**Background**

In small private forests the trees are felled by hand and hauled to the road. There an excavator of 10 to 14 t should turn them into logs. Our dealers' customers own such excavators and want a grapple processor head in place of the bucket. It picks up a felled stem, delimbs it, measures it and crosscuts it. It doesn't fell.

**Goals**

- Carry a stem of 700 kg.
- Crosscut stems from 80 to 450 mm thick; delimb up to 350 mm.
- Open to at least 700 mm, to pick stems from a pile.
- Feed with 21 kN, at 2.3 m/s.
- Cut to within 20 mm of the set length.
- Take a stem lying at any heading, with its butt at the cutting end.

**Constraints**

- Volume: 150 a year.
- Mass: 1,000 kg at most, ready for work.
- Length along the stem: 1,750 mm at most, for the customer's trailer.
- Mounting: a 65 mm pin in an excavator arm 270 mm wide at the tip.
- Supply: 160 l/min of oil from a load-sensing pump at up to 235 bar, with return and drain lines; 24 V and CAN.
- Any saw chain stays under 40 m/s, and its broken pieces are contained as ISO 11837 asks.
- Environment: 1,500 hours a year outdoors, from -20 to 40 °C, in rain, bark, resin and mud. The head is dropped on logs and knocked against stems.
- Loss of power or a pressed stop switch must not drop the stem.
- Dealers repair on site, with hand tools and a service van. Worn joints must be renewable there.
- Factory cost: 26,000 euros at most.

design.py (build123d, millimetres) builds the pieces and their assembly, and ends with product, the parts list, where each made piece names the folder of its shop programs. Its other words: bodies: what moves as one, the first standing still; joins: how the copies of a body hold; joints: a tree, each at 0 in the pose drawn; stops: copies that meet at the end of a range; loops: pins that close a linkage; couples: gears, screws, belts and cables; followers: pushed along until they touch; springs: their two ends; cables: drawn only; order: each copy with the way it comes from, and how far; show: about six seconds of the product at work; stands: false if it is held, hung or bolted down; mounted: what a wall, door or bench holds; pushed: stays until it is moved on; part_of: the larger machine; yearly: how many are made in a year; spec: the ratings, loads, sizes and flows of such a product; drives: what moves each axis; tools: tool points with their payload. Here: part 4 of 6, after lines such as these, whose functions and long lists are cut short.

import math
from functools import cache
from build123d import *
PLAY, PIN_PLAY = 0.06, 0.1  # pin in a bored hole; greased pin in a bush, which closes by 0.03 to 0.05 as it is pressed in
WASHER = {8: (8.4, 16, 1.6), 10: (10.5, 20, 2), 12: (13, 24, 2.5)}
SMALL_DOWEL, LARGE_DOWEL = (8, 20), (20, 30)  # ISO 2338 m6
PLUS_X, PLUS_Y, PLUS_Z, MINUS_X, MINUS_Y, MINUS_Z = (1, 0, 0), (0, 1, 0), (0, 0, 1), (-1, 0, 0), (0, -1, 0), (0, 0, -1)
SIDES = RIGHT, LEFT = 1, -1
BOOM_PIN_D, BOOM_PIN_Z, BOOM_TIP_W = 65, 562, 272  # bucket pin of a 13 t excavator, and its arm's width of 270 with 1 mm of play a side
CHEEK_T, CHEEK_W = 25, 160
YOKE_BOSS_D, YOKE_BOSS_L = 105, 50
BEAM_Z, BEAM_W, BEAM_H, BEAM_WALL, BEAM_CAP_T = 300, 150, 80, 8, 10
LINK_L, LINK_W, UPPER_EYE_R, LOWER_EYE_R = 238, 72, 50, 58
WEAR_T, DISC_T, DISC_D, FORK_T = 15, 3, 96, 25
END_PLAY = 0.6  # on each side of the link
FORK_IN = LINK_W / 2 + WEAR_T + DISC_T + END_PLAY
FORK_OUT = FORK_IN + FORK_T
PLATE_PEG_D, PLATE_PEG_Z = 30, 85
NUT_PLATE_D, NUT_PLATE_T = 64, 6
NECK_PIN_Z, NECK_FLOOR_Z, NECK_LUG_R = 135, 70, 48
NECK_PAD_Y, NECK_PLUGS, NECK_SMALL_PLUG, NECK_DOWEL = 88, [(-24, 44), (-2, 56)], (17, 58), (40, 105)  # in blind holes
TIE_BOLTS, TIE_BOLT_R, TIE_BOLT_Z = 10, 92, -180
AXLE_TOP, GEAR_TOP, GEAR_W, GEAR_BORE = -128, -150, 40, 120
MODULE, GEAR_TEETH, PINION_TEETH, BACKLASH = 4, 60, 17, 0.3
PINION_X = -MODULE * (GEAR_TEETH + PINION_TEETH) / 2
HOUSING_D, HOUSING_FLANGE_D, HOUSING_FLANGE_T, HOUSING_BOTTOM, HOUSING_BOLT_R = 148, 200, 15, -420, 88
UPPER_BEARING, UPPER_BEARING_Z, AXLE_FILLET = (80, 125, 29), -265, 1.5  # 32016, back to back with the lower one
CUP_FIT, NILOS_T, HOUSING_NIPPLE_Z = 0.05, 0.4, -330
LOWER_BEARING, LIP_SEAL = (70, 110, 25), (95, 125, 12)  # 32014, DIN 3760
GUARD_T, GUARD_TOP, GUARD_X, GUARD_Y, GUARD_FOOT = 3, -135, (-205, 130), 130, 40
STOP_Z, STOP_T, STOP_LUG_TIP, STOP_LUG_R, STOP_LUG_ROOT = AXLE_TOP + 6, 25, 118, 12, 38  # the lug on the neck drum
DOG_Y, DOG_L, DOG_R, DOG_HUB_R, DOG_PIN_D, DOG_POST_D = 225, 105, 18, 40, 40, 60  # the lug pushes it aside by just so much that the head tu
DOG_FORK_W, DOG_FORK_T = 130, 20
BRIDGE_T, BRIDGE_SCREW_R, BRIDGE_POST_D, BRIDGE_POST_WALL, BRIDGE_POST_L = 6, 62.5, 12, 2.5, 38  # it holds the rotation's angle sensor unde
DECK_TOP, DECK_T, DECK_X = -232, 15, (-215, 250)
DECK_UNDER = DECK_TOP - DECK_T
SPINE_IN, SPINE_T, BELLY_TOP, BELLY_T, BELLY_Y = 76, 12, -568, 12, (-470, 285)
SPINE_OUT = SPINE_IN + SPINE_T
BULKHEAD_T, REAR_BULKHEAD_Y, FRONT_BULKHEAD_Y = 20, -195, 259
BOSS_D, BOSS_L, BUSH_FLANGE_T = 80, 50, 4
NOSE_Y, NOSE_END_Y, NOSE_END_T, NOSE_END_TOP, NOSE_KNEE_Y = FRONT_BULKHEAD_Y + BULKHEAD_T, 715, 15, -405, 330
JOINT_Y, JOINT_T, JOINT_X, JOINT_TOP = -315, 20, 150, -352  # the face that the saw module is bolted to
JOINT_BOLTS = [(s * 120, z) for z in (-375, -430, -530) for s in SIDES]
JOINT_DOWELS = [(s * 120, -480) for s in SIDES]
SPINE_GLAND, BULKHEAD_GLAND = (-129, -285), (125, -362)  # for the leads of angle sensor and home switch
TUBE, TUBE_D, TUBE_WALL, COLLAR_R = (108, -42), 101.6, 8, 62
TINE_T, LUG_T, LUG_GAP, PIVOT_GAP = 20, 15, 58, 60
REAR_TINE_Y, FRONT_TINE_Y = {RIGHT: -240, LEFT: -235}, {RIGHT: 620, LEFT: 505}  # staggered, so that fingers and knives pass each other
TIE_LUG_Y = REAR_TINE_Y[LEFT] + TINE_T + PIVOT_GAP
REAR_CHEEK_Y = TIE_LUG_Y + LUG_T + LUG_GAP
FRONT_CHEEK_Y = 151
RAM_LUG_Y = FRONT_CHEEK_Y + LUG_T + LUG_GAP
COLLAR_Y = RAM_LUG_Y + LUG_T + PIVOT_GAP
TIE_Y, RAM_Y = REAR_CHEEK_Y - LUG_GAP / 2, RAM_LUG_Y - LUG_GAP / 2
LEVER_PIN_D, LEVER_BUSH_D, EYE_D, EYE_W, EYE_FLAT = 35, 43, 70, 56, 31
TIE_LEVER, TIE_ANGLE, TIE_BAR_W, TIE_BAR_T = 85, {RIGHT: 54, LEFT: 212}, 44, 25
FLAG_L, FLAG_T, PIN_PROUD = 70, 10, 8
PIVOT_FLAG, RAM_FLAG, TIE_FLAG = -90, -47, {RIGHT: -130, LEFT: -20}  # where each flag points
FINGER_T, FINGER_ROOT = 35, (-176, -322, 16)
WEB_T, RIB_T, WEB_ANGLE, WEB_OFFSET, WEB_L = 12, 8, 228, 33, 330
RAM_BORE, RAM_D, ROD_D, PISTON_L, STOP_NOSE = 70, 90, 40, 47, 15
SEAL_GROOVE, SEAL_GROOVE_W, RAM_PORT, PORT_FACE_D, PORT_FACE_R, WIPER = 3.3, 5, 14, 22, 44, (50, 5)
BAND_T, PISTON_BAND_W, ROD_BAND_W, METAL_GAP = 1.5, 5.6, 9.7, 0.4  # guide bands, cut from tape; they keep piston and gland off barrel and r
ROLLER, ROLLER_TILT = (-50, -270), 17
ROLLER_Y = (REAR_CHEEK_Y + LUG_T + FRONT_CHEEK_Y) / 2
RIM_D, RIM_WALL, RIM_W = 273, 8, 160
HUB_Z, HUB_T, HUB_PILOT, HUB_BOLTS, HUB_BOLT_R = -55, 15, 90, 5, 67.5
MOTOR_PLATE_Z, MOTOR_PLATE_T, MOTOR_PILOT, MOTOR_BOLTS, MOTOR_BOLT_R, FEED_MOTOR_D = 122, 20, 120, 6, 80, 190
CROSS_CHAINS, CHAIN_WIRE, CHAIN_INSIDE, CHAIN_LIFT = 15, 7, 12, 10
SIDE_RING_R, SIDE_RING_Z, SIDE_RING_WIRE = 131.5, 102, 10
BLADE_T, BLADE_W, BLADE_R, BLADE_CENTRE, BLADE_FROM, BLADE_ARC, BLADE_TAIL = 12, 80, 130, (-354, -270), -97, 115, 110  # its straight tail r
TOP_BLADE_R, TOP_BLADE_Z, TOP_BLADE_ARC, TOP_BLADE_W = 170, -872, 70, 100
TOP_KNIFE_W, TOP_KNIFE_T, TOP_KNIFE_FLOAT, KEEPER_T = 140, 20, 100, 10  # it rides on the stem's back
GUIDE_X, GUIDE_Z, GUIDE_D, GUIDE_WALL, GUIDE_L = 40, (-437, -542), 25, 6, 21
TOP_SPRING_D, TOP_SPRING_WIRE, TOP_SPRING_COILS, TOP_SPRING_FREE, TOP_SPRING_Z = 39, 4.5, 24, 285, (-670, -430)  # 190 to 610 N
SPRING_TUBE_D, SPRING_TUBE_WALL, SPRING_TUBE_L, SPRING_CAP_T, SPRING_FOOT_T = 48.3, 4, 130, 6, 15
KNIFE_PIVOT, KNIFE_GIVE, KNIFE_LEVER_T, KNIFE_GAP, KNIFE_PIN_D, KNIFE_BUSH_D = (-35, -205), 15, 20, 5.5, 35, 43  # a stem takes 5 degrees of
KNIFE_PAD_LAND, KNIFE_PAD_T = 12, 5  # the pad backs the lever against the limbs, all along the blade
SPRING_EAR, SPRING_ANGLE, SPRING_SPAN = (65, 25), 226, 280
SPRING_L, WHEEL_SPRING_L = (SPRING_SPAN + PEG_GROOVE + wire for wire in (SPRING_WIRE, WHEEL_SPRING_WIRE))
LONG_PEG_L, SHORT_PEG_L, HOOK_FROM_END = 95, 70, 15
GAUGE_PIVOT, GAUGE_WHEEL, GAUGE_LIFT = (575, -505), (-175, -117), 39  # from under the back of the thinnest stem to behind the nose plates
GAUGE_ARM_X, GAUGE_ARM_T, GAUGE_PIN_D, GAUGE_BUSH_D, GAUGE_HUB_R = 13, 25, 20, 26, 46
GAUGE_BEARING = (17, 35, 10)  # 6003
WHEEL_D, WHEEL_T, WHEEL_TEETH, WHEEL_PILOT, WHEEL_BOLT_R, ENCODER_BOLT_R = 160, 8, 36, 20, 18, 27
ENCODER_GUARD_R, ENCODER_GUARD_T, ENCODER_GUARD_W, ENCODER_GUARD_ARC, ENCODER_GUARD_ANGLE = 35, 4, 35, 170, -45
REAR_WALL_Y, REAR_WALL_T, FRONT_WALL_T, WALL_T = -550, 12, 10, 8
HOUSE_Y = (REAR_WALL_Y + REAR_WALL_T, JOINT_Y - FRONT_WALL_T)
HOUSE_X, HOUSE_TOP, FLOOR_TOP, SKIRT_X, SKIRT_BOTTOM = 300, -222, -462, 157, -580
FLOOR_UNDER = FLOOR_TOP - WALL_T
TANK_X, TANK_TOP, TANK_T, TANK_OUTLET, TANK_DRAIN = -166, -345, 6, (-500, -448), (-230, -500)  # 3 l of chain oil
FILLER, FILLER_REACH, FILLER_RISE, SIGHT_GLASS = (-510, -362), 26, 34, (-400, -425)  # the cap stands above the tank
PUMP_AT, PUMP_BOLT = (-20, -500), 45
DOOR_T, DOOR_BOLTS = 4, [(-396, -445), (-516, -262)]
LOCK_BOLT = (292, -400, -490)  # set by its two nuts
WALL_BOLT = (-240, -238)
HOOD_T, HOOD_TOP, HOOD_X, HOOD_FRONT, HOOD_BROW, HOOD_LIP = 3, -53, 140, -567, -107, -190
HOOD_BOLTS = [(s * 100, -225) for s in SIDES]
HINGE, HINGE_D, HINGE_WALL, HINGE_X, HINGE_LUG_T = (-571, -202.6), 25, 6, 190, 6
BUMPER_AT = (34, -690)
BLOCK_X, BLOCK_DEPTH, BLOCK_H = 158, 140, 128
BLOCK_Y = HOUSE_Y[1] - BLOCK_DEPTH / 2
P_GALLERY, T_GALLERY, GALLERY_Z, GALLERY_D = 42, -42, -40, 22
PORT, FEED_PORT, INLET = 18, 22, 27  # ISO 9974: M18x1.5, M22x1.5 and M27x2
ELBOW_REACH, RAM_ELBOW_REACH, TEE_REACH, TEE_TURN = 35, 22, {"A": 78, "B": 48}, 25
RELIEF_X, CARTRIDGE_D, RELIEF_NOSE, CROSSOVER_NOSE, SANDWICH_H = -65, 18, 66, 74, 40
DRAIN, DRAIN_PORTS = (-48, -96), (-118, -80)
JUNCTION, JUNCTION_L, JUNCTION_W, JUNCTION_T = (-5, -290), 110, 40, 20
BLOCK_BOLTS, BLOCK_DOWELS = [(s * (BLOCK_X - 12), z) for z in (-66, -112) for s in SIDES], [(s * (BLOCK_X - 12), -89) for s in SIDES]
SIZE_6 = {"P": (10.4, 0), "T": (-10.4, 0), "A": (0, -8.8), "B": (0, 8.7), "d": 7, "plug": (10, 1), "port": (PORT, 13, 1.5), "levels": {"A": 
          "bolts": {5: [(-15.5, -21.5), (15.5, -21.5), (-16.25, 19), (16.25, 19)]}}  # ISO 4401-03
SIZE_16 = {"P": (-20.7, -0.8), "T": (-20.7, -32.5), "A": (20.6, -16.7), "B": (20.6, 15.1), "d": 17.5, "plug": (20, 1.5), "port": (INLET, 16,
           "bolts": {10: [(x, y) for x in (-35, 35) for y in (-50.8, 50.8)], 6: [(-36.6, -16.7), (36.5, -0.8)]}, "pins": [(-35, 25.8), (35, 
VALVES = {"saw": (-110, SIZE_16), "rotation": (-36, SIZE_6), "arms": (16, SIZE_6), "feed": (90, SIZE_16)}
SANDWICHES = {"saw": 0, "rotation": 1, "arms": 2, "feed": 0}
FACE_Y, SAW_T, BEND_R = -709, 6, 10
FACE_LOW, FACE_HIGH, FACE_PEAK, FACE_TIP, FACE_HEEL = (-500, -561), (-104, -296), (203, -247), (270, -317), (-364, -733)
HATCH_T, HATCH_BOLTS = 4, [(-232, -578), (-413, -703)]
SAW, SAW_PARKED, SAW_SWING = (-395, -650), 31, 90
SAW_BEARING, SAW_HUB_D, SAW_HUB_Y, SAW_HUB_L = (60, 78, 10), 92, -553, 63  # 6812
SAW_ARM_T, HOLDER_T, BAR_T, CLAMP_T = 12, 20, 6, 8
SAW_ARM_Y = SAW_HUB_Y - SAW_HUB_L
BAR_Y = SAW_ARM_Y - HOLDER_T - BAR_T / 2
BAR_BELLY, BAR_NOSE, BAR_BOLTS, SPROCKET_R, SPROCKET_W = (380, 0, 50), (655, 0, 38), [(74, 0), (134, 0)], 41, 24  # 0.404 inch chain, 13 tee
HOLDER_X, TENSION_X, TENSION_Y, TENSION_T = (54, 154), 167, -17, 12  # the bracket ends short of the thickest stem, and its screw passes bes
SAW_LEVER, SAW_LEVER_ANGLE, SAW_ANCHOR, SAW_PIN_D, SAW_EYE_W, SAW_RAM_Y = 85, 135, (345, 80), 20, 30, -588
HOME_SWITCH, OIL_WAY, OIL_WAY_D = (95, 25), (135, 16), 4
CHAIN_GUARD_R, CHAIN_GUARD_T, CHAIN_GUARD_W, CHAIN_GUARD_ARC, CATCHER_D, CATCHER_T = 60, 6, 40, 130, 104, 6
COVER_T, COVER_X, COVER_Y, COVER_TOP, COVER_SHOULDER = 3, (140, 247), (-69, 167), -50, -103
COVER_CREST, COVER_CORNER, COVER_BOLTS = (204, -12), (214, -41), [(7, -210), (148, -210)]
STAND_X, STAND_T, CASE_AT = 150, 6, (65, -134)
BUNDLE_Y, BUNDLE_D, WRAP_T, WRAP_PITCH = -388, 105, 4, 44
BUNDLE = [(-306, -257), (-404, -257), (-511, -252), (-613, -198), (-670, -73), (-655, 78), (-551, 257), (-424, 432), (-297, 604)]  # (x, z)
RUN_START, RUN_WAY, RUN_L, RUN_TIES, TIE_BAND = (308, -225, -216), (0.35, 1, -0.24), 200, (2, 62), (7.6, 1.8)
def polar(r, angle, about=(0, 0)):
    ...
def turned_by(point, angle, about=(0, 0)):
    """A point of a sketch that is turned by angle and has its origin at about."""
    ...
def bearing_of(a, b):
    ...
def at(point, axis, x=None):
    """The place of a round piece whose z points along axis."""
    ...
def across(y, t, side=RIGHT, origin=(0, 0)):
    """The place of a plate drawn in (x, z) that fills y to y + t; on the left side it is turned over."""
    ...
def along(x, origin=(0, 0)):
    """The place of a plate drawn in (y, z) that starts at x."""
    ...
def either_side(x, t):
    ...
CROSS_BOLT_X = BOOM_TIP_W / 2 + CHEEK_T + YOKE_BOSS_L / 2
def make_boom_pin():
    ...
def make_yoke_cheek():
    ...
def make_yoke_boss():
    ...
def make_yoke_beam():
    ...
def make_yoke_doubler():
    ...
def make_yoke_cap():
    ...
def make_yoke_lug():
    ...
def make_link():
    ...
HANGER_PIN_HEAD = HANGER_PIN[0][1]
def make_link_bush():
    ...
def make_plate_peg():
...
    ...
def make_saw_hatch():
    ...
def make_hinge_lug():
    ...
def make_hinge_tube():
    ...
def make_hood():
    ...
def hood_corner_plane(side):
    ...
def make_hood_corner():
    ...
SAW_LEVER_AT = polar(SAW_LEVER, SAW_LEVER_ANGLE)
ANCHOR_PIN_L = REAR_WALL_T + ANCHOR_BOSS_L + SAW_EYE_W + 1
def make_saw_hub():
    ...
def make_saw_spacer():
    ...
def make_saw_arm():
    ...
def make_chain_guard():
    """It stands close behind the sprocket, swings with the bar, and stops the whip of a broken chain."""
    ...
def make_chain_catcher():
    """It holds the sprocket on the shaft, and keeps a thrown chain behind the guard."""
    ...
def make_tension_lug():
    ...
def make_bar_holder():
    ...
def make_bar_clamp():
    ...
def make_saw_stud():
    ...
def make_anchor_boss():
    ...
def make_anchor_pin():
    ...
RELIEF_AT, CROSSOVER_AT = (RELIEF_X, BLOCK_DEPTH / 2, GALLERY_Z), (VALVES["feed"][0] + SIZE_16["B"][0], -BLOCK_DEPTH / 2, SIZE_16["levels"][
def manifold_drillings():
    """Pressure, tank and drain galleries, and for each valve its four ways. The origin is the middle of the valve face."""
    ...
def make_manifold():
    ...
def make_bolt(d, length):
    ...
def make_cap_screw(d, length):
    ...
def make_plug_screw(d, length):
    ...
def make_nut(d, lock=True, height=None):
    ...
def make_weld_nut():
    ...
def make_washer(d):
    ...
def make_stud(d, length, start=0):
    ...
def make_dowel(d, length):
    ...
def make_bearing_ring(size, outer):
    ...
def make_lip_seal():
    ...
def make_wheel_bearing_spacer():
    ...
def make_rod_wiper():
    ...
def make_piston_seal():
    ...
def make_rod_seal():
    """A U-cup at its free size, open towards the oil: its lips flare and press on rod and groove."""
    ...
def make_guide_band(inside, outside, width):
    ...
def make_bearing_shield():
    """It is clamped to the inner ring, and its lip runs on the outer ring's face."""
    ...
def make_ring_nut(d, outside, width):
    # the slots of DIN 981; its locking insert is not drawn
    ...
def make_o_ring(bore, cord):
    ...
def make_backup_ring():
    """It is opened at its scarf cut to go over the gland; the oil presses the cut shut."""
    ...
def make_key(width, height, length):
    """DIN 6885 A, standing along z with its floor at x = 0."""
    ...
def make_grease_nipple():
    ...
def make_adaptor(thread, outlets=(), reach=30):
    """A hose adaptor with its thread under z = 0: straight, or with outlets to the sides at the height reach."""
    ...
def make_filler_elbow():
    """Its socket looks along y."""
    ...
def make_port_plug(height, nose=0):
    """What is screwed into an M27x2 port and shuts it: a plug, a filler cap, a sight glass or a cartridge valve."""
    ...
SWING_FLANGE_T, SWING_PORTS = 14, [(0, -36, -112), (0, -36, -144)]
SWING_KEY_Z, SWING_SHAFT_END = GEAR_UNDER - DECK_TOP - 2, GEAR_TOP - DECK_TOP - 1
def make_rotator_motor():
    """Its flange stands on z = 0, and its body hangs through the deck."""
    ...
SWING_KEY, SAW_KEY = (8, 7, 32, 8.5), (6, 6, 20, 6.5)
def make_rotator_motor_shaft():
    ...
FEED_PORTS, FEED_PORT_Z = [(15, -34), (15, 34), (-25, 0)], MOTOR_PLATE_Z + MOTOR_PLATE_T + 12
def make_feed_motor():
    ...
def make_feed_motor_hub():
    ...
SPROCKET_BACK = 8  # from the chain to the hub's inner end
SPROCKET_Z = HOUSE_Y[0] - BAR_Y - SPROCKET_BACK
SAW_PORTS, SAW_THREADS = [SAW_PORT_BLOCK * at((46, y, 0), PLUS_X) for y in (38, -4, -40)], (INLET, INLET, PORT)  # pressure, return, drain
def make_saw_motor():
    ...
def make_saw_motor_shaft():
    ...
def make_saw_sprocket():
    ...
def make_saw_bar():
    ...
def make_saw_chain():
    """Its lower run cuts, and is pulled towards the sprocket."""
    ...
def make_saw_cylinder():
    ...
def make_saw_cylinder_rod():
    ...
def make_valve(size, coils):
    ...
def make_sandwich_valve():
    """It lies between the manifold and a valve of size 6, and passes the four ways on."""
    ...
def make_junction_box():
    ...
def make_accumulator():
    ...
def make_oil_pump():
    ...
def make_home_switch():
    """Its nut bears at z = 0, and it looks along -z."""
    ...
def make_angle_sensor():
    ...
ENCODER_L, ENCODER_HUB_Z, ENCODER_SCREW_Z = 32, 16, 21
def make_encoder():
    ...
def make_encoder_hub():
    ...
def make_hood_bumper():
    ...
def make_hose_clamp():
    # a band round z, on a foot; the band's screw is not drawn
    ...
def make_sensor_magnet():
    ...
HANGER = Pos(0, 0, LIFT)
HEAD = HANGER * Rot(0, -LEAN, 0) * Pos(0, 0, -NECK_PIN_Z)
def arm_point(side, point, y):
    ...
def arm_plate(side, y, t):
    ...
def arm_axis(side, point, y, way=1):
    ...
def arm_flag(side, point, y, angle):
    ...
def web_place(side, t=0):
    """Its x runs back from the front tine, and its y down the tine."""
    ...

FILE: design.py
def rib_place(side):
    """The rib stands on the inner face of the web."""
    return web_place(side) * Pos(*RIB_FROM) * Rot(0, 0, bearing_of(RIB_FROM, RIB_TO)) * Pos(0, RIB_T * (side < 0), 0) * Rot(-90 * side, 0, 0)


def blade_place(side):
    """The cutting edge looks along +y."""
    x, z = polar(1, BLADE_FROM + BLADE_ARC / 2)
    return HEAD * at(arm_point(side, BLADE_CENTRE, LEVER_Y[side]), PLUS_Y, (side * x, 0, z)) * Rot(0, 0, -90)


def saw_plate(y, t):
    return HEAD * across(y, t, RIGHT, SAW) * Rot(0, 0, SAW_PARKED)


def saw_point(point, y):
    x, z = turned_by(point, SAW_PARKED, SAW)
    return x, y, z


def saw_axis(point, y, way=1):
    return HEAD * at(saw_point(point, y), (0, way, 0))


def gauge_point(point, x):
    return x, GAUGE_PIVOT[0] + point[0], GAUGE_PIVOT[1] + point[1]


def gauge_axis(point, x, way=1):
    return HEAD * at(gauge_point(point, x), (way, 0, 0))


def between(start, end, x=None):
    return HEAD * at(start, tuple((Vector(end) - Vector(start)).normalized()), x)


def spring_place(start, end, peg, length):
    """From the middle of a grooved peg towards that of another; the hooks lie across the pegs."""
    return between(start, end, (Vector(end) - Vector(start)).cross(Vector(peg))) * Pos(0, 0, (SPRING_SPAN - length) / 2)


def on(place, points, z, flip=False):
    """The places of screws that stand at points of a piece, at the height z."""
    return [place * Pos(x, y, z) * Rot(180 * flip, 0, 0) for x, y in points]


def copies(piece, places):
    return [place * piece for place in places]


FRONT_FACE = {s: FRONT_TINE_Y[s] + TINE_T for s in SIDES}
LEVER_Y = {s: FRONT_FACE[s] + KNIFE_GAP for s in SIDES}
SPRING_Y = {s: FRONT_TINE_Y[s] + LONG_PEG_L - HOOK_FROM_END for s in SIDES}
FINGER_Y = {RIGHT: REAR_TINE_Y[RIGHT] - FINGER_T, LEFT: REAR_TINE_Y[LEFT] + TINE_T}  # the fingers pass each other
KNIFE_STUDS = {s: [arm_axis(s, point, FRONT_FACE[s]) for point in (KNIFE_PIVOT, STOP_PEG)] for s in SIDES}
DOG = HEAD * Pos(0, DOG_Y, STOP_Z)
BOSS_Y = [y + (BULKHEAD_T - BOSS_L) / 2 for y in (REAR_BULKHEAD_Y, FRONT_BULKHEAD_Y)]
ROLLER_UP = {s: (-s * math.sin(math.radians(ROLLER_TILT)), 0, math.cos(math.radians(ROLLER_TILT))) for s in SIDES}
DRUM = {s: HEAD * at(arm_point(s, ROLLER, ROLLER_Y), ROLLER_UP[s], (s * ROLLER_UP[s][2], 0, -s * ROLLER_UP[s][0])) for s in SIDES}
RAM_ENDS = {s: arm_point(s, RAM_PIN, RAM_Y) for s in SIDES}
RAM = between(RAM_ENDS[RIGHT], RAM_ENDS[LEFT], MINUS_Y)  # its ports look down
TIE_WAY = bearing_of(TIE_ENDS[LEFT], TIE_ENDS[RIGHT])
SWING_MOTOR = HEAD * Pos(PINION_X, 0, DECK_TOP)
PINION = HEAD * Pos(PINION_X, 0, GEAR_UNDER) * Rot(0, 0, 180 / PINION_TEETH)
SWING_SHAFT = SWING_MOTOR * Rot(0, 0, 180 / PINION_TEETH)
SAW_MOTOR = HEAD * at((SAW[0], HOUSE_Y[0], SAW[1]), MINUS_Y)
SAW_RAM = between(saw_point(SAW_ANCHOR, SAW_RAM_Y), saw_point(SAW_LEVER_AT, SAW_RAM_Y), tuple(Vector(PLUS_Y).cross(Vector(saw_point(SAW_LEVER_AT, 0)) - Vector(saw_point(SAW_ANCHOR, 0)))))
SAW_BACK = SAW_ARM_Y + SAW_ARM_T
OIL_NIPPLE = saw_plate(SAW_ARM_Y, 0) * at((OIL_WAY[0], 30, HOLDER_T / 2), PLUS_Y)
TOP_SPRING = HEAD * Pos(0, TOP_SPRING_Y, TOP_SPRING_Z[0])
GAUGE = HEAD * along(GAUGE_ARM_X, GAUGE_PIVOT)
WHEEL = gauge_axis(GAUGE_WHEEL, 0)
ENCODER = WHEEL * Pos(0, 0, SPINDLE_NUT_X) * Rot(0, 0, 120)
GAUGE_SPRING_X = SPINDLE_NUT_X - LONG_PEG_L + HOOK_FROM_END
BLOCK = HEAD * Pos(0, BLOCK_Y, HOUSE_TOP)
VALVE_FACE = {name: BLOCK * Pos(x, 0, 0) for name, (x, _) in VALVES.items()}
VALVE = {name: VALVE_FACE[name] * Pos(0, 0, SANDWICH_H * count) for name, count in SANDWICHES.items()}
CROSS_PLUGS = manifold_drillings()[1]
WORK_PORT = {(name, port): HEAD * at((x + size[port][0], HOUSE_Y[1], HOUSE_TOP + z), PLUS_Y) for name, (x, size) in VALVES.items() for port, z in size["levels"].items()}  # y points down
GALLERY = {(y, s): BLOCK * at((s * BLOCK_X, y, GALLERY_Z), (s, 0, 0)) for y in (P_GALLERY, T_GALLERY) for s in SIDES}
SAW_MOTOR_PORTS = [SAW_MOTOR * port for port in SAW_PORTS]
ADAPTORS = {**{key: place for key, place in WORK_PORT.items() if VALVES[key[0]][1] is SIZE_6},
            **{("drain", s): BLOCK * at((s * BLOCK_X, *DRAIN), (s, 0, 0)) for s in SIDES},
            **{("rotator motor", name): SWING_MOTOR * at(port, MINUS_Y) for name, port in zip("AB", SWING_PORTS)}}
MOTOR_ELBOWS = {s: on(DRUM[s], FEED_PORTS, FEED_PORT_Z) for s in SIDES}
SAW_ELBOWS = [WORK_PORT["saw", name] * Rot(0, 0, 180) for name in "AB"]
FEED_TEES = {name: WORK_PORT["feed", name] * Rot(0, 0, -TEE_TURN) for name in "AB"}
DRAIN_ELBOWS = [BLOCK * at((x, -BLOCK_DEPTH / 2, DRAIN[1]), MINUS_Y, out) for x, out in zip(DRAIN_PORTS, (MINUS_X, PLUS_Z))]
FILLER_ELBOW = HEAD * at((-HOUSE_X, *FILLER), MINUS_X, MINUS_Y)
RUN = {s: HEAD * at((s * RUN_START[0], *RUN_START[1:]), (s * RUN_WAY[0], *RUN_WAY[1:]), MINUS_Z) for s in SIDES}
RAM_ELBOWS = [RAM * at((0, -PORT_FACE_R, z), MINUS_Y, way) for z, way in zip(RAM_PORTS, (PLUS_Z, MINUS_Z))]
JUNCTION_BOX = HEAD * at((JUNCTION[0], HOUSE_Y[0], JUNCTION[1]), PLUS_Y)
CASE = HEAD * along(STAND_X + STAND_T, CASE_AT)
FRAME_GLANDS = [*[HEAD * at((s * SPINE_OUT, *SPINE_GLAND), (s, 0, 0)) for s in SIDES], HEAD * at((BULKHEAD_GLAND[0], REAR_BULKHEAD_Y, BULKHEAD_GLAND[1]), MINUS_Y)]
SENSOR = arm_plate(LEFT, SENSOR_Y, SENSOR_L)
BRIDGE = HEAD * Pos(0, 0, BRIDGE_TOP)
KNIFE_SPRINGS = [spring_place(arm_point(s, SPRING_EAR, SPRING_Y[s]), arm_point(s, SPRING_PEG, SPRING_Y[s]), PLUS_Y, SPRING_L) for s in SIDES]
WHEEL_SPRING = spring_place(gauge_point(GAUGE_TAIL_AT, GAUGE_SPRING_X), (GAUGE_SPRING_X, *GAUGE_ANCHOR), PLUS_X, WHEEL_SPRING_L)
KEEPERS = [(s, point, y, way) for s in SIDES for point, y, way in ((PIVOT_KEEPER, REAR_TINE_Y[s] - FLAG_T, -1), (PIVOT_KEEPER, FRONT_FACE[s] + FLAG_T, 1),
                                                                   (RAM_KEEPER, FRONT_CHEEK_Y - FLAG_T, -1), (TIE_KEEPER[s], REAR_CHEEK_Y + LUG_T + FLAG_T, 1))]
REAR_PINS, FRONT_PINS = [arm_axis(s, (0, 0), REAR_TINE_Y[s]) for s in SIDES], [arm_axis(s, (0, 0), FRONT_FACE[s], -1) for s in SIDES]
LEVER_PINS = [place for s in SIDES for place in (arm_axis(s, RAM_PIN, FRONT_CHEEK_Y), arm_axis(s, TIE_PIN[s], REAR_CHEEK_Y + LUG_T, -1))]
FLAG_END = Pos(0, 0, -FLAG_T - PIN_PROUD) * Rot(180, 0, 0)
NIPPLES = [p for k, s in enumerate(SIDES) for p in (REAR_PINS[k] * FLAG_END, FRONT_PINS[k] * Pos(0, 0, FRONT_PIN_L[s]), LEVER_PINS[2 * k] * FLAG_END, LEVER_PINS[2 * k + 1] * FLAG_END)]
HANGER_PINS = [HANGER * at((-FORK_OUT, 0, LINK_L), PLUS_X), HEAD * at((0, FORK_OUT, NECK_PIN_Z), MINUS_Y)]
HANGER_NIPPLES = [p * Pos(0, 0, HANGER_PIN_HEAD) * Rot(180, 0, 0) for p in HANGER_PINS]
SMALL_WASHERS = ([HEAD * Pos(x, y, HOOD_TOP + HOOD_T) for x, y in HOOD_BOLTS] + [HEAD * at((COVER_X[1] + COVER_T, y, z), PLUS_X) for y, z in COVER_BOLTS]
                 + [HEAD * Pos(x, y, DECK_TOP + GUARD_T) for x, y in GUARD_BOLTS])
PANEL_WASHERS = [HEAD * at((x, FACE_Y - SAW_T - HATCH_T, z), MINUS_Y) for x, z in HATCH_BOLTS] + [HEAD * at((HOUSE_X + DOOR_T, y, z), PLUS_X) for y, z in DOOR_BOLTS]

if __name__ == "__main__":
    assembly = Compound(children=[
        # Hanger
        HANGER * at((0, 0, BOOM_PIN_Z), PLUS_X, PLUS_Z) * make_boom_pin(),  # Boom pin-1
        *copies(make_yoke_cheek(), [HANGER * p * Pos(0, BOOM_PIN_Z) for p in either_side(BOOM_TIP_W / 2, CHEEK_T)]),  # Yoke cheek
        *copies(make_yoke_boss(), [HANGER * at((s * (BOOM_TIP_W / 2 + CHEEK_T), 0, BOOM_PIN_Z), (s, 0, 0)) * Rot(0, 0, 90) for s in SIDES]),  # Yoke boss
        HANGER * along(-BOOM_TIP_W / 2, (0, BEAM_Z + BEAM_H / 2)) * make_yoke_beam(),  # Yoke beam-1
        HANGER * Pos(0, 0, BEAM_Z + BEAM_WALL) * make_yoke_doubler(),  # Yoke doubler-1
        HANGER * Pos(0, 0, BEAM_Z + BEAM_H) * make_yoke_cap(),  # Yoke cap-1
        *copies(make_yoke_lug(), [HANGER * p * Pos(0, LINK_L) for p in either_side(FORK_IN, FORK_T)]),  # Yoke lug
        HANGER * at((CROSS_BOLT_X, -YOKE_BOSS_D / 2, BOOM_PIN_Z), MINUS_Y) * make_bolt(16, 130),  # Cross bolt-1
        HANGER * make_link(),  # Link-1
        *copies(make_link_bush(), [HANGER * at((-LINK_W / 2, 0, LINK_L), PLUS_X), HANGER * at((0, -LINK_W / 2, 0), PLUS_Y)]),  # Link bush
        HANGER * at((0, 0, PLATE_PEG_Z), PLUS_Y) * make_plate_peg(),  # Plate peg-1
        *copies(make_wear_ring(), [HANGER * p * Pos(0, LINK_L) for p in either_side(LINK_W / 2, WEAR_T)]),  # Wear ring
        *copies(make_wear_plate(), [HANGER * across(y, WEAR_T) for y in (LINK_W / 2, -LINK_W / 2 - WEAR_T)]),  # Wear plate
        *copies(make_thrust_washer(), [HANGER * p * Pos(0, LINK_L) for p in either_side(LINK_W / 2 + WEAR_T, DISC_T)] + [HANGER * across(y, DISC_T) for y in (LINK_W / 2 + WEAR_T, END_PLAY - FORK_IN)]),  # Thrust washer
        *copies(make_hanger_pin(), HANGER_PINS),  # Hanger pin
        *copies(make_nut_plate(), [p * Pos(0, 0, 2 * FORK_OUT) for p in HANGER_PINS]),  # Nut plate
        *copies(make_nut(24), [p * Pos(0, 0, 2 * FORK_OUT + NUT_PLATE_T) for p in HANGER_PINS]),  # Hanger nut
        # Neck and rotator
        HEAD * make_neck_cap(),  # Neck cap-1
        *copies(make_plug_screw(16, 12), [HEAD * at((x, 2 - NECK_PAD_Y, z), MINUS_Y) for x, z in NECK_PLUGS]),  # Neck plug
        HEAD * at((NECK_SMALL_PLUG[0], 2 - NECK_PAD_Y, NECK_SMALL_PLUG[1]), MINUS_Y) * make_plug_screw(8, 10),  # Small neck plug-1
        HEAD * Pos(0, 0, AXLE_TOP) * make_neck_drum(),  # Neck drum-1
        HEAD * Pos(0, 0, STOP_Z) * make_stop_lug(),  # Stop lug-1
        HEAD * make_rotator_axle(),  # Rotator axle-1
        HEAD * Pos(0, 0, GEAR_UNDER) * make_rotator_gear(),  # Rotator gear-1
        *copies(make_cap_screw(12, 180), on(HEAD, TIE_BOLT_AT, TIE_BOLT_Z, True)),  # Tie bolt
        HEAD * make_rotator_housing(),  # Rotator housing-1
        *copies(make_bolt(12, 30), on(HEAD, HOUSING_BOLT_AT, HOUSING_TOP)),  # Housing bolt
        HEAD * Pos(0, 0, UPPER_BEARING_Z) * make_bearing_ring(UPPER_BEARING, False),  # Upper bearing inner ring-1
        HEAD * Pos(0, 0, UPPER_BEARING_Z) * make_bearing_ring(UPPER_BEARING, True),  # Upper bearing outer ring-1
        HEAD * Pos(0, 0, HOUSING_BOTTOM) * make_bearing_ring(LOWER_BEARING, False),  # Lower bearing inner ring-1
        HEAD * Pos(0, 0, HOUSING_BOTTOM) * make_bearing_ring(LOWER_BEARING, True),  # Lower bearing outer ring-1
        HEAD * Pos(0, 0, HOUSING_TOP - LIP_SEAL[2] - 1) * make_lip_seal(),  # Rotator seal-1
        HEAD * at((0, 0, HOUSING_BOTTOM), MINUS_Z) * make_bearing_shield(),  # Bearing shield-1
        HEAD * at((0, 0, HOUSING_BOTTOM - NILOS_T), MINUS_Z) * make_ring_nut(LOWER_BEARING[0], 92, 14),  # Rotator ring nut-1
        SWING_MOTOR * make_rotator_motor(),  # Rotator motor-1
        SWING_SHAFT * make_rotator_motor_shaft(),  # Rotator motor shaft-1
        *copies(make_bolt(12, 30), on(HEAD, SWING_MOTOR_AT, DECK_TOP + SWING_FLANGE_T)),  # Rotator motor bolt
        SWING_SHAFT * Pos(SWING_KEY[3], 0, SWING_KEY_Z) * make_key(*SWING_KEY[:3]),  # Pinion key-1
        PINION * make_rotator_pinion(),  # Rotator pinion-1
        *copies(make_end_washer(), END_WASHERS := [PINION * Pos(0, 0, GEAR_W), saw_axis(SAW_LEVER_AT, SAW_BACK + SAW_EYE_W + 2)]),  # End washer
        *copies(make_bolt(8, 20), [*(p * Pos(0, 0, END_WASHER_T) for p in END_WASHERS), SAW_MOTOR * Pos(0, 0, SPROCKET_Z + SPROCKET_W + CATCHER_T)]),  # End bolt, thread lock
        HEAD * make_gear_guard(),  # Gear guard-1
        HEAD * Pos(0, DOG_Y, DECK_TOP) * make_dog_post(),  # Dog post-1
        HEAD * across(DOG_FORK_Y, DOG_FORK_T) * make_dog_fork(),  # Dog fork-1
        DOG * make_stop_dog(),  # Stop dog-1
        *copies(make_bridge_post(), on(BRIDGE, BRIDGE_SCREWS, 0)),  # Bridge post
        BRIDGE * Pos(0, 0, -BRIDGE_T) * make_sensor_bridge(),  # Sensor bridge-1
        *copies(make_cap_screw(6, 55), on(BRIDGE, BRIDGE_SCREWS, -BRIDGE_T, True)),  # Bridge screw, thread lock
        # Main frame
        HEAD * Pos(0, 0, DECK_UNDER) * make_deck(),  # Deck-1
        HEAD * across(REAR_BULKHEAD_Y, BULKHEAD_T) * make_rear_bulkhead(),  # Rear bulkhead-1
        HEAD * across(FRONT_BULKHEAD_Y, BULKHEAD_T) * make_front_bulkhead(),  # Front bulkhead-1
        *copies(make_spine_plate(), [HEAD * p for p in either_side(SPINE_IN, SPINE_T)]),  # Spine plate
        *copies(make_tail_plate(), [HEAD * p for p in either_side(SPINE_IN, SPINE_T)]),  # Tail plate
        *copies(make_nose_plate(), [HEAD * p for p in either_side(SPINE_IN, SPINE_T)]),  # Nose plate
        HEAD * across(JOINT_Y, JOINT_T) * make_joint_plate(),  # Joint plate-1
        *copies(make_dowel(*LARGE_DOWEL), [HEAD * at((x, HOUSE_Y[1], z), PLUS_Y) for x, z in JOINT_DOWELS]),  # Joint dowel
        HEAD * across(NOSE_END_Y, NOSE_END_T) * make_nose_end(),  # Nose end-1
        HEAD * make_nose_cover(),  # Nose cover-1
        HEAD * Pos(0, 0, BELLY_TOP - BELLY_T) * make_belly_plate(),  # Belly plate-1
        HEAD * Pos(0, 0, BELLY_TOP - BELLY_T) * make_front_belly_plate(),  # Front belly plate-1
        *copies(make_cross_bar(), [HEAD * along(-SPINE_OUT, p) for p in GAUGE_STOPS]),  # Cross bar
        *copies(make_pivot_boss(), [arm_axis(s, (0, 0), y) for s in SIDES for y in BOSS_Y]),  # Pivot boss
        *copies(make_pivot_bush(), [arm_axis(s, (0, 0), y + BOSS_L * (way < 0), way) for s in SIDES for y in BOSS_Y for way in (1, -1)]),  # Pivot bush
        *copies(make_hood_tab(), on(HEAD, HOOD_BOLTS, HOOD_TOP - TAB_T)),  # Hood tab
        *copies(make_cover_tab(), [HEAD * along(COVER_X[1] - TAB_T, p) for p in COVER_BOLTS]),  # Cover tab
        HEAD * along(STAND_X, CASE_AT) * make_box_stand(),  # Box stand-1
        arm_plate(LEFT, SENSOR_Y + SENSOR_L, SENSOR_ARM_T) * make_sensor_arm(),  # Sensor arm-1
        *copies(make_angle_sensor(), [SENSOR * Pos(0, 0, SENSOR_L) * Rot(180, 0, 0), BRIDGE]),  # Angle sensor
        *copies(make_cap_screw(4, 12), on(SENSOR, SENSOR_SCREWS, SENSOR_L + SENSOR_ARM_T) + on(GAUGE, ENCODER_BOLT_AT, GAUGE_ARM_T + 4) + on(BRIDGE, SENSOR_SCREWS, -BRIDGE_T, True)),  # Sensor screw
        # Top knife
        HEAD * across(TOP_KNIFE_Y, TOP_KNIFE_T) * make_top_knife_plate(),  # Top knife plate-1
        HEAD * at((0, TOP_KNIFE_Y, TOP_BLADE_Z), PLUS_Y) * Rot(0, 0, 180) * make_top_blade(),  # Top blade-1
        TOP_SPRING * along(-SPRING_FOOT_T / 2) * make_spring_foot(),  # Spring foot-1
        TOP_SPRING * make_top_knife_spring(),  # Top knife spring-1
        TOP_SPRING * Pos(0, 0, TOP_SPRING_L - SPRING_TUBE_L) * make_spring_tube(),  # Spring tube-1
        TOP_SPRING * Pos(0, 0, TOP_SPRING_L) * make_spring_cap(),  # Spring cap-1

        *copies(make_guide_sleeve(), GUIDES := [HEAD * at((x, NOSE_END_Y + NOSE_END_T, z), PLUS_Y) for x, z in TOP_KNIFE_BOLTS]),  # Guide sleeve
        HEAD * across(NOSE_END_Y + NOSE_END_T + GUIDE_L, KEEPER_T) * make_top_knife_keeper(),  # Top knife keeper-1
        *copies(make_bolt(12, 45), [p * Pos(0, 0, GUIDE_L + KEEPER_T) for p in GUIDES]),  # Top knife bolt
        # Arms: the first copy is the right one
        *copies(make_rear_tine(), [arm_plate(s, REAR_TINE_Y[s], TINE_T) for s in SIDES]),  # Rear tine
        *copies(make_front_tine(), [arm_plate(s, FRONT_TINE_Y[s], TINE_T) for s in SIDES]),  # Front tine
        *copies(make_finger(), [arm_plate(s, FINGER_Y[s], FINGER_T) for s in SIDES]),  # Finger
        arm_axis(RIGHT, TUBE, REAR_TINE_Y[RIGHT] + TINE_T) * make_right_torque_tube(),  # Right torque tube-1
        arm_axis(LEFT, TUBE, REAR_TINE_Y[LEFT] + TINE_T) * make_left_torque_tube(),  # Left torque tube-1
        *copies(make_tube_plug(), [arm_axis(s, TUBE, y, way) for s in SIDES for y, way in ((REAR_TINE_Y[s] + 1, 1), (FRONT_FACE[s] - 1, -1))]),  # Tube plug
        arm_axis(RIGHT, (0, 0), COLLAR_Y + LUG_T) * make_right_pin_sleeve(),  # Right pin sleeve-1
        arm_axis(LEFT, (0, 0), COLLAR_Y + LUG_T) * make_left_pin_sleeve(),  # Left pin sleeve-1
        *copies(make_tube_collar(), [arm_axis(s, TUBE, FRONT_TINE_Y[s], -1) for s in SIDES]),  # Tube collar
        *copies(make_sleeve_collar(), [arm_axis(s, (0, 0), FRONT_TINE_Y[s], -1) for s in SIDES]),  # Sleeve collar
        arm_plate(RIGHT, TIE_LUG_Y, LUG_T) * make_right_tie_lug(),  # Right tie lug-1
        arm_plate(LEFT, TIE_LUG_Y, LUG_T) * make_left_tie_lug(),  # Left tie lug-1
        arm_plate(RIGHT, REAR_CHEEK_Y, LUG_T) * make_right_rear_cheek(),  # Right rear cheek-1
        arm_plate(LEFT, REAR_CHEEK_Y, LUG_T) * make_left_rear_cheek(),  # Left rear cheek-1
        *copies(make_front_cheek(), [arm_plate(s, FRONT_CHEEK_Y, LUG_T) for s in SIDES]),  # Front cheek
        *copies(make_cylinder_lug(), [arm_plate(s, RAM_LUG_Y, LUG_T) for s in SIDES]),  # Cylinder lug
        *copies(make_collar_lug(), [arm_plate(s, COLLAR_Y, LUG_T) for s in SIDES]),  # Collar lug
        web_place(RIGHT) * make_right_tine_web(),  # Right tine web-1
        web_place(LEFT, WEB_T) * make_left_tine_web(),  # Left tine web-1
        *copies(make_tine_rib(), [rib_place(s) for s in SIDES]),  # Tine rib
        *copies(make_motor_plate(), [DRUM[s] * Pos(0, 0, MOTOR_PLATE_Z) for s in SIDES]),  # Motor plate
        *copies(make_rear_pivot_pin(), REAR_PINS),  # Rear pivot pin
        FRONT_PINS[0] * make_right_front_pin(),  # Right front pin-1
        FRONT_PINS[1] * make_left_front_pin(),  # Left front pin-1
        *copies(make_lever_pin(), LEVER_PINS),  # Lever pin
        *copies(make_pivot_flag(), [arm_flag(s, (0, 0), y, PIVOT_FLAG) for s in SIDES for y in (REAR_TINE_Y[s] - FLAG_T, FRONT_FACE[s])]),  # Pivot flag
        *copies(make_lever_flag(), [p for s in SIDES for p in (arm_flag(s, RAM_PIN, FRONT_CHEEK_Y - FLAG_T, RAM_FLAG), arm_flag(s, TIE_PIN[s], REAR_CHEEK_Y + LUG_T, TIE_FLAG[s]))]),  # Lever flag
        *copies(make_washer(12), [arm_axis(*k) for k in KEEPERS]),  # Keeper washer
        *copies(make_bolt(12, 25), [arm_axis(*k) * Pos(0, 0, WASHER[12][2]) for k in KEEPERS]),  # Keeper bolt
        *copies(make_grease_nipple(), [*NIPPLES, *HANGER_NIPPLES, HEAD * at(HOUSING_GREASE_WAY["at"], PLUS_X)]),  # Grease nipple
        *copies(make_sensor_magnet(), [REAR_PINS[1] * Pos(0, 0, REAR_PIN_L), HEAD * at((0, 0, AXLE_END), MINUS_Z)]),  # Sensor magnet
        # Tie link and arm cylinder
        HEAD * across(TIE_Y - TIE_BAR_T / 2, TIE_BAR_T, RIGHT, TIE_ENDS[LEFT]) * Rot(0, 0, TIE_WAY) * make_tie_bar(),  # Tie bar-1
        *copies(make_tie_eye(), [arm_axis(s, TIE_PIN[s], TIE_Y) for s in SIDES]),  # Tie eye
        *copies(make_cylinder_eye(), [HEAD * at(RAM_ENDS[s], PLUS_Y, (-s, 0, 0)) for s in SIDES]),  # Cylinder eye
        *copies(make_eye_bush(), [arm_axis(s, p, y - EYE_W / 2) for s in SIDES for p, y in ((RAM_PIN, RAM_Y), (TIE_PIN[s], TIE_Y))]),  # Eye bush
        RAM * make_cylinder_base(),  # Cylinder base-1
        RAM * make_cylinder_barrel(),  # Cylinder barrel-1
        RAM * Pos(0, 0, GLAND_Z) * make_cylinder_gland(),  # Cylinder gland-1
        RAM * Pos(0, 0, PISTON_Z) * make_cylinder_piston(),  # Cylinder piston-1
        RAM * Pos(0, 0, PISTON_Z) * make_cylinder_rod(),  # Cylinder rod-1
        RAM * Pos(0, 0, PISTON_Z + PISTON_SEAL_Z) * make_piston_seal(),  # Piston seal-1
        *copies(make_guide_band(RAM_BORE - 2 * BAND_T, RAM_BORE - PLAY, PISTON_BAND_W), [RAM * Pos(0, 0, PISTON_Z + z) for z in PISTON_BAND_Z]),  # Piston guide band
        RAM * Pos(0, 0, GLAND_Z + GLAND_SEAL_Z) * make_o_ring(65, 4),  # Gland seal-1
        RAM * Pos(0, 0, GLAND_Z + GLAND_SEAL_Z + SEAL_GROOVE_W / 2) * make_backup_ring(),  # Back-up ring-1
        RAM * Pos(0, 0, GLAND_Z + ROD_SEAL_Z) * make_rod_seal(),  # Rod seal-1
        *copies(make_guide_band(ROD_D, ROD_D + 2 * BAND_T, ROD_BAND_W), [RAM * Pos(0, 0, GLAND_Z + z) for z in ROD_BAND_Z]),  # Rod guide band
        RAM * Pos(0, 0, GLAND_Z + WIPER_Z) * make_rod_wiper(),  # Rod wiper-1
        *copies(make_adaptor(RAM_PORT, [PLUS_X], RAM_ELBOW_REACH), RAM_ELBOWS),  # Cylinder elbow
        # Feed rollers
        *copies(make_feed_motor(), DRUM.values()),  # Feed motor
        *copies(make_feed_motor_hub(), DRUM.values()),  # Feed motor hub
        *copies(make_bolt(12, 40), [p for s in SIDES for p in on(DRUM[s], MOTOR_BOLT_AT, MOTOR_PLATE_Z + MOTOR_PLATE_T)]),  # Feed motor bolt
        *copies(make_roller_rim(), [DRUM[s] * Pos(0, 0, -RIM_W / 2) for s in SIDES]),  # Roller rim
        *copies(make_roller_hub_disc(), [DRUM[s] * Pos(0, 0, HUB_Z - HUB_T) for s in SIDES]),  # Roller hub disc
        *copies(make_roller_tread(), DRUM.values()),  # Roller tread
        *copies(make_side_ring(), [DRUM[s] * Pos(0, 0, way * SIDE_RING_Z) for s in SIDES for way in (1, -1)]),  # Side ring
        *copies(make_cross_chain(), [DRUM[s] * Rot(0, 0, 360 * k / CROSS_CHAINS + 4) for s in SIDES for k in range(CROSS_CHAINS)]),  # Cross chain
        *copies(make_bolt(16, 35), [p for s in SIDES for p in on(DRUM[s], HUB_BOLT_AT, HUB_Z - HUB_T, True)]),  # Hub bolt
        # Moving knives
        *copies(make_knife_pad(), [arm_plate(s, FRONT_FACE[s], KNIFE_PAD_T) for s in SIDES]),  # Knife pad
        *copies(make_knife_stud(), [KNIFE_STUDS[s][0] for s in SIDES]),  # Knife stud
        *copies(make_stop_peg(), [KNIFE_STUDS[s][1] for s in SIDES]),  # Stop peg
        *copies(make_long_spring_peg(), [arm_axis(s, SPRING_EAR, FRONT_TINE_Y[s]) for s in SIDES] + [gauge_axis(GAUGE_TAIL_AT, SPINDLE_NUT_X, -1)]),  # Long spring peg
        *copies(make_knife_lever(), [arm_plate(s, LEVER_Y[s], KNIFE_LEVER_T) for s in SIDES]),  # Knife lever
        blade_place(RIGHT) * make_knife_blade(),  # Knife blade-1
        blade_place(LEFT) * make_left_knife_blade(),  # Left knife blade-1
        *copies(make_knife_bush(), [arm_axis(s, KNIFE_PIVOT, LEVER_Y[s]) for s in SIDES]),  # Knife bush
        *copies(make_short_spring_peg(), [arm_axis(s, SPRING_PEG, LEVER_Y[s]) for s in SIDES]),  # Short spring peg
        *copies(make_knife_washer(), STUD_ENDS := [*(p * Pos(0, 0, KNIFE_STUD_L) for s in SIDES for p in KNIFE_STUDS[s]), DOG * Pos(0, 0, DOG_POST[-1][1] - DOG_POST_L)]),  # Knife washer
        *copies(make_bolt(12, 25), [p * Pos(0, 0, KNIFE_WASHER_T) for p in STUD_ENDS]),  # Knife bolt, thread lock
        *copies(make_tension_spring(), KNIFE_SPRINGS),  # Tension spring
        # Measuring wheel
        GAUGE * make_measuring_arm(),  # Measuring arm-1
        GAUGE * make_measuring_bush(),  # Measuring bush-1
        GAUGE * Pos(*GAUGE_WHEEL, GAUGE_ARM_T) * Rot(0, 0, ENCODER_GUARD_ANGLE - 90) * make_encoder_guard(),  # Encoder guard-1
        WHEEL_SPRING * make_wheel_spring(),  # Wheel spring-1
        *copies(make_measuring_pin(), [HEAD * along(-SPINE_OUT, p) for p in (GAUGE_PIVOT, GAUGE_ANCHOR)]),  # Measuring pin
        gauge_axis((0, 0), 0.25 - SPINE_IN) * make_long_spacer(),  # Long spacer-1
        gauge_axis((0, 0), SPINDLE_NUT_X + 0.25) * make_short_spacer(),  # Short spacer-1
        *copies(make_bearing_ring(GAUGE_BEARING, False), WHEEL_BEARINGS := [WHEEL * Pos(0, 0, x) for x in (GAUGE_ARM_X, SPINDLE_NUT_X - GAUGE_BEARING[2])]),  # Wheel bearing inner ring
        *copies(make_bearing_ring(GAUGE_BEARING, True), WHEEL_BEARINGS),  # Wheel bearing outer ring
        WHEEL * Pos(0, 0, GAUGE_ARM_X + GAUGE_BEARING[2]) * make_wheel_bearing_spacer(),  # Wheel bearing spacer-1
        WHEEL * make_measuring_spindle(),  # Measuring spindle-1
        WHEEL * Pos(0, 0, -WHEEL_T / 2) * make_measuring_wheel(),  # Measuring wheel-1
        *copies(make_cap_screw(5, 16), on(WHEEL, WHEEL_BOLT_AT, -WHEEL_T / 2, True)),  # Wheel screw
        WHEEL * Pos(0, 0, SPINDLE_NUT_X) * make_nut(16, False, 8),  # Spindle nut, thread lock-1
        ENCODER * make_encoder(),  # Length encoder-1
        ENCODER * make_encoder_hub(),  # Length encoder hub-1
        ENCODER * at((0, 9, ENCODER_SCREW_Z), PLUS_Y) * make_plug_screw(3, 5),  # Encoder set screw-1
        # Valve house and saw housing
        HEAD * across(REAR_WALL_Y, REAR_WALL_T) * make_rear_wall(),  # Rear wall-1
        HEAD * at((WALL_BOLT[0], REAR_WALL_Y, WALL_BOLT[1]), MINUS_Y) * make_bolt(10, 16),  # Wall bolt, thread lock-1
        HEAD * across(REAR_WALL_Y - HATCH_T, HATCH_T) * make_chip_plate(),  # Chip plate-1
        HEAD * across(HOUSE_Y[1], FRONT_WALL_T) * make_front_wall(),  # Front wall-1
        HEAD * along(HOUSE_X - WALL_T) * make_right_wall(),  # Right wall-1
        HEAD * along(-HOUSE_X) * make_left_wall(),  # Left wall-1
        HEAD * Pos(0, 0, FLOOR_UNDER) * make_house_floor(),  # House floor-1
        *copies(make_skirt(), [HEAD * p for p in either_side(SKIRT_X, WALL_T)]),  # Skirt
        HEAD * make_tank_plate(),  # Tank plate-1
        HEAD * across(LOCK_BOLT[1], REAR_WALL_T, RIGHT, LOCK_BOLT[::2]) * make_lock_lug(),  # Lock lug-1
        HEAD * at((LOCK_BOLT[0], LOCK_BOLT[1] - 95, LOCK_BOLT[2]), MINUS_Y) * make_bolt(10, 120),  # Lock bolt-1
        *copies(make_nut(10, False), [HEAD * at((LOCK_BOLT[0], LOCK_BOLT[1] + y, LOCK_BOLT[2]), out) for y, out in ((0, MINUS_Y), (REAR_WALL_T, PLUS_Y))]),  # Lock bolt nut
        HEAD * make_saw_face(),  # Saw face-1
        HEAD * make_saw_roof(),  # Saw roof-1
        HEAD * make_shot_guard(),  # Shot guard-1
        HEAD * make_saw_motor_guard(),  # Saw motor guard-1
        *copies(make_hinge_lug(), [HEAD * p * Pos(*HINGE) for p in either_side(HINGE_X, HINGE_LUG_T)]),  # Hinge lug
        saw_axis(SAW_ANCHOR, REAR_WALL_Y, -1) * make_anchor_boss(),  # Anchor boss-1
        *copies(make_bolt(16, 30), [HEAD * at((x, HOUSE_Y[1], z), MINUS_Y) for x, z in JOINT_BOLTS]),  # Joint bolt, thread lock
        HEAD * across(FACE_Y - SAW_T - HATCH_T, HATCH_T) * make_saw_hatch(),  # Saw hatch-1
        HEAD * along(HOUSE_X) * make_side_door(),  # Side door-1
        *copies(make_weld_nut(), [HEAD * at((x, FACE_Y, z), PLUS_Y) for x, z in HATCH_BOLTS] + [HEAD * at((HOUSE_X - WALL_T, y, z), MINUS_X) for y, z in DOOR_BOLTS]),  # Weld nut
        *copies(make_washer(10), PANEL_WASHERS),  # Panel washer
        *copies(make_bolt(10, 25), [p * Pos(0, 0, WASHER[10][2]) for p in PANEL_WASHERS]),  # Panel bolt, thread lock
        HEAD * Pos(*BUMPER_AT, FACE_PEAK[1] + SAW_T) * make_hood_bumper(),  # Hood bumper-1
        HEAD * make_hood(),  # Hood-1
        *copies(make_hood_corner(), [HEAD * hood_corner_plane(s).location for s in SIDES]),  # Hood corner
        HEAD * along(1 - HINGE_X, HINGE) * make_hinge_tube(),  # Hinge tube-1
        HEAD * along(215, HINGE) * make_stud(12, 430, -430),  # Hinge rod-1
        *copies(make_nut(12), [HEAD * at((s * (HINGE_X + HINGE_LUG_T), *HINGE), (s, 0, 0)) for s in SIDES]),  # Hinge nut
        *copies(make_washer(8), SMALL_WASHERS),  # Cover washer
        *copies(make_bolt(8, 16), [p * Pos(0, 0, WASHER[8][2]) for p in SMALL_WASHERS]),  # Cover bolt, thread lock
        # Saw
        SAW_MOTOR * make_saw_motor(),  # Saw motor-1
        SAW_MOTOR * make_saw_motor_shaft(),  # Saw motor shaft-1
        *copies(make_bolt(12, 30), [HEAD * at((x, HOUSE_Y[0] + 14, z), PLUS_Y) for x, z in SAW_MOTOR_AT]),  # Saw motor bolt, thread lock
        saw_axis((0, 0), SAW_HUB_Y, -1) * make_saw_hub(),  # Saw hub-1
        *copies(make_bearing_ring(SAW_BEARING, False), SAW_BEARINGS := [saw_axis((0, 0), y, -1) for y in (SAW_HUB_Y, SAW_ARM_Y + SAW_BEARING[2])]),  # Saw bearing inner ring
        *copies(make_bearing_ring(SAW_BEARING, True), SAW_BEARINGS),  # Saw bearing outer ring
        saw_axis((0, 0), SAW_HUB_Y - SAW_BEARING[2], -1) * make_saw_spacer(),  # Saw spacer-1
        saw_axis((0, 0), SAW_ARM_Y, -1) * make_ring_nut(SAW_BEARING[0], 80, 13),  # Saw ring nut-1
        saw_plate(SAW_ARM_Y, SAW_ARM_T) * make_saw_arm(),  # Saw arm-1
        saw_plate(SAW_ARM_Y, 0) * Rot(0, 0, 90) * make_chain_guard(),  # Chain guard-1
        saw_plate(SAW_ARM_Y, 0) * along(TENSION_X, (TENSION_Y, HOLDER_T / 2)) * make_tension_lug(),  # Tension lug-1
        saw_plate(SAW_ARM_Y, 0) * along(TENSION_X + TENSION_T, (TENSION_Y, HOLDER_T / 2)) * make_bolt(8, 40),  # Tension screw-1
        saw_plate(SAW_ARM_Y, 0) * along(HOLDER_X[1], (TENSION_Y, HOLDER_T / 2)) * make_nut(8, False, 4),  # Tension lock nut-1
        saw_plate(SAW_ARM_Y, 0) * make_bar_holder(),  # Bar holder-1
        OIL_NIPPLE * make_adaptor(8, reach=20),  # Oil hose nipple-1
        saw_plate(BAR_Y, 0) * make_saw_bar(),  # Saw bar-1
        saw_plate(BAR_Y, 0) * make_saw_chain(),  # Saw chain-1
        saw_plate(BAR_Y - BAR_T / 2, 0) * make_bar_clamp(),  # Bar clamp-1
        *copies(make_bolt(12, 65), [saw_axis(p, BAR_Y - BAR_T / 2 - CLAMP_T, -1) for p in BAR_BOLTS]),  # Bar bolt
        *copies(make_nut(12), [saw_axis(p, SAW_BACK) for p in BAR_BOLTS]),  # Bar nut
        SAW_MOTOR * Pos(SAW_KEY[3], 0, SPROCKET_Z + 2) * make_key(*SAW_KEY[:3]),  # Sprocket key-1
        SAW_MOTOR * Pos(0, 0, SPROCKET_Z + SPROCKET_BACK) * make_saw_sprocket(),  # Saw sprocket-1
        SAW_MOTOR * Pos(0, 0, SPROCKET_Z + SPROCKET_W) * make_chain_catcher(),  # Chain catcher-1
        saw_axis(SAW_LEVER_AT, SAW_BACK) * make_saw_stud(),  # Saw stud-1
        SAW_RAM * make_saw_cylinder(),  # Saw cylinder-1
        SAW_RAM * make_saw_cylinder_rod(),  # Saw cylinder rod-1
        saw_axis(SAW_ANCHOR, HOUSE_Y[0], -1) * make_anchor_pin(),  # Anchor pin-1
        *copies(make_pin_washer(), PIN_WASHERS := [*(HEAD * along(SPINE_OUT, p) for p in (GAUGE_PIVOT, GAUGE_ANCHOR)), saw_axis(SAW_ANCHOR, HOUSE_Y[0] - ANCHOR_PIN_L, -1)]),  # Pin washer
        *copies(make_nut(16), [p * Pos(0, 0, NUT_PLATE_T) for p in PIN_WASHERS] + [HANGER * at((CROSS_BOLT_X, YOKE_BOSS_D / 2, BOOM_PIN_Z), PLUS_Y)]),  # Pin nut
        saw_axis(HOME_SWITCH, HOUSE_Y[0]) * make_home_switch(),  # Saw home switch-1
        # Hydraulics
        BLOCK * make_manifold(),  # Manifold-1
        *copies(make_bolt(10, 25), [HEAD * at((x, JOINT_Y, HOUSE_TOP + z), PLUS_Y) for x, z in BLOCK_BOLTS]),  # Manifold bolt
        *copies(make_dowel(*SMALL_DOWEL), [*(BLOCK * at((x, BLOCK_DEPTH / 2 - 12, z), PLUS_Y) for x, z in BLOCK_DOWELS), HEAD * at((NECK_DOWEL[0], 14 - FORK_OUT, NECK_DOWEL[1]), MINUS_Y)]),  # Small dowel
        *copies(make_plug_screw(10, 8), [BLOCK * at(*plug) for plug in CROSS_PLUGS[10]]),  # Small manifold plug
        *copies(make_plug_screw(20, 10), [BLOCK * at(*plug) for plug in CROSS_PLUGS[20]]),  # Large manifold plug
        VALVE_FACE["rotation"] * make_sandwich_valve(),  # Crossover relief valve-1
        VALVE_FACE["arms"] * make_sandwich_valve(),  # Load holding valve-1
        VALVE_FACE["arms"] * Pos(0, 0, SANDWICH_H) * make_sandwich_valve(),  # Grip pressure valve-1
        *copies(make_valve(SIZE_6, 2), [VALVE["rotation"], VALVE["arms"]]),  # Small valve
        VALVE["feed"] * make_valve(SIZE_16, 2),  # Feed valve-1
        VALVE["saw"] * make_valve(SIZE_16, 1),  # Saw valve-1
        *copies(make_cap_screw(5, 90), on(VALVE["rotation"], SIZE_6["bolts"][5], SIZE_6["grip"])),  # Small valve screw
        *copies(make_cap_screw(5, 130), on(VALVE["arms"], SIZE_6["bolts"][5], SIZE_6["grip"])),  # Long valve screw
        *copies(make_cap_screw(10, 60), [p for name in ("feed", "saw") for p in on(VALVE[name], SIZE_16["bolts"][10], SIZE_16["grip"])]),  # Large valve screw
        *copies(make_cap_screw(6, 55), [p for name in ("feed", "saw") for p in on(VALVE[name], SIZE_16["bolts"][6], SIZE_16["grip"])]),  # Middle valve screw
        *copies(make_adaptor(INLET), [*(GALLERY[y, LEFT] for y in (P_GALLERY, T_GALLERY)), *SAW_MOTOR_PORTS[:2]]),  # Inlet adaptor
        BLOCK * at(RELIEF_AT, PLUS_Y) * make_port_plug(35, RELIEF_NOSE),  # Relief valve-1
        BLOCK * at(CROSSOVER_AT, MINUS_Y) * make_port_plug(35, CROSSOVER_NOSE),  # Feed relief valve-1

        *copies(make_port_plug(10), [GALLERY[y, RIGHT] for y in (P_GALLERY, T_GALLERY)]),  # Gallery plug
        *copies(make_adaptor(PORT), [*ADAPTORS.values(), SAW_MOTOR_PORTS[2]]),  # Port adaptor
        FEED_TEES["A"] * make_adaptor(INLET, [PLUS_X, MINUS_Y], TEE_REACH["A"]),  # Long feed tee-1
        FEED_TEES["B"] * make_adaptor(INLET, [PLUS_X, MINUS_Y], TEE_REACH["B"]),  # Feed tee-1
        *copies(make_adaptor(INLET, [PLUS_X], ELBOW_REACH), SAW_ELBOWS),  # Saw elbow
        *copies(make_adaptor(FEED_PORT, [PLUS_X], ELBOW_REACH), [p for s in SIDES for p in MOTOR_ELBOWS[s][:2]]),  # Motor elbow
        *copies(make_adaptor(PORT, [PLUS_X], ELBOW_REACH), [*(MOTOR_ELBOWS[s][2] for s in SIDES), *DRAIN_ELBOWS]),  # Drain elbow
        VALVE_FACE["arms"] * at((*SIZE_6["A"], -BLOCK_H), MINUS_Z) * make_accumulator(),  # Accumulator-1
        FILLER_ELBOW * make_filler_elbow(),  # Filler elbow-1
        FILLER_ELBOW * at((0, FILLER_RISE, FILLER_REACH), PLUS_Y) * make_port_plug(22),  # Filler cap-1
        HEAD * at((-HOUSE_X, *SIGHT_GLASS), MINUS_X) * make_port_plug(10),  # Sight glass-1
        HEAD * at((*TANK_DRAIN, FLOOR_UNDER), MINUS_Z) * make_plug_screw(RAM_PORT, 8),  # Drain plug-1
        HEAD * at((TANK_X + TANK_T, *TANK_OUTLET), PLUS_X) * make_adaptor(RAM_PORT),  # Tank adaptor-1
        HEAD * Pos(*PUMP_AT, FLOOR_TOP) * make_oil_pump(),  # Chain oil pump-1
        *copies(make_bolt(8, 16), on(HEAD, PUMP_BOLT_AT, FLOOR_TOP + 8)),  # Pump bolt
        JUNCTION_BOX * make_junction_box(),  # Valve junction box-1
        *copies(make_cap_screw(6, 30), on(JUNCTION_BOX, JUNCTION_SCREWS, JUNCTION_T)),  # Junction screw
        HEAD * along(-HOUSE_X, (BUNDLE_Y, BUNDLE[0][1])) * make_hose_clamp(),  # Hose clamp-1
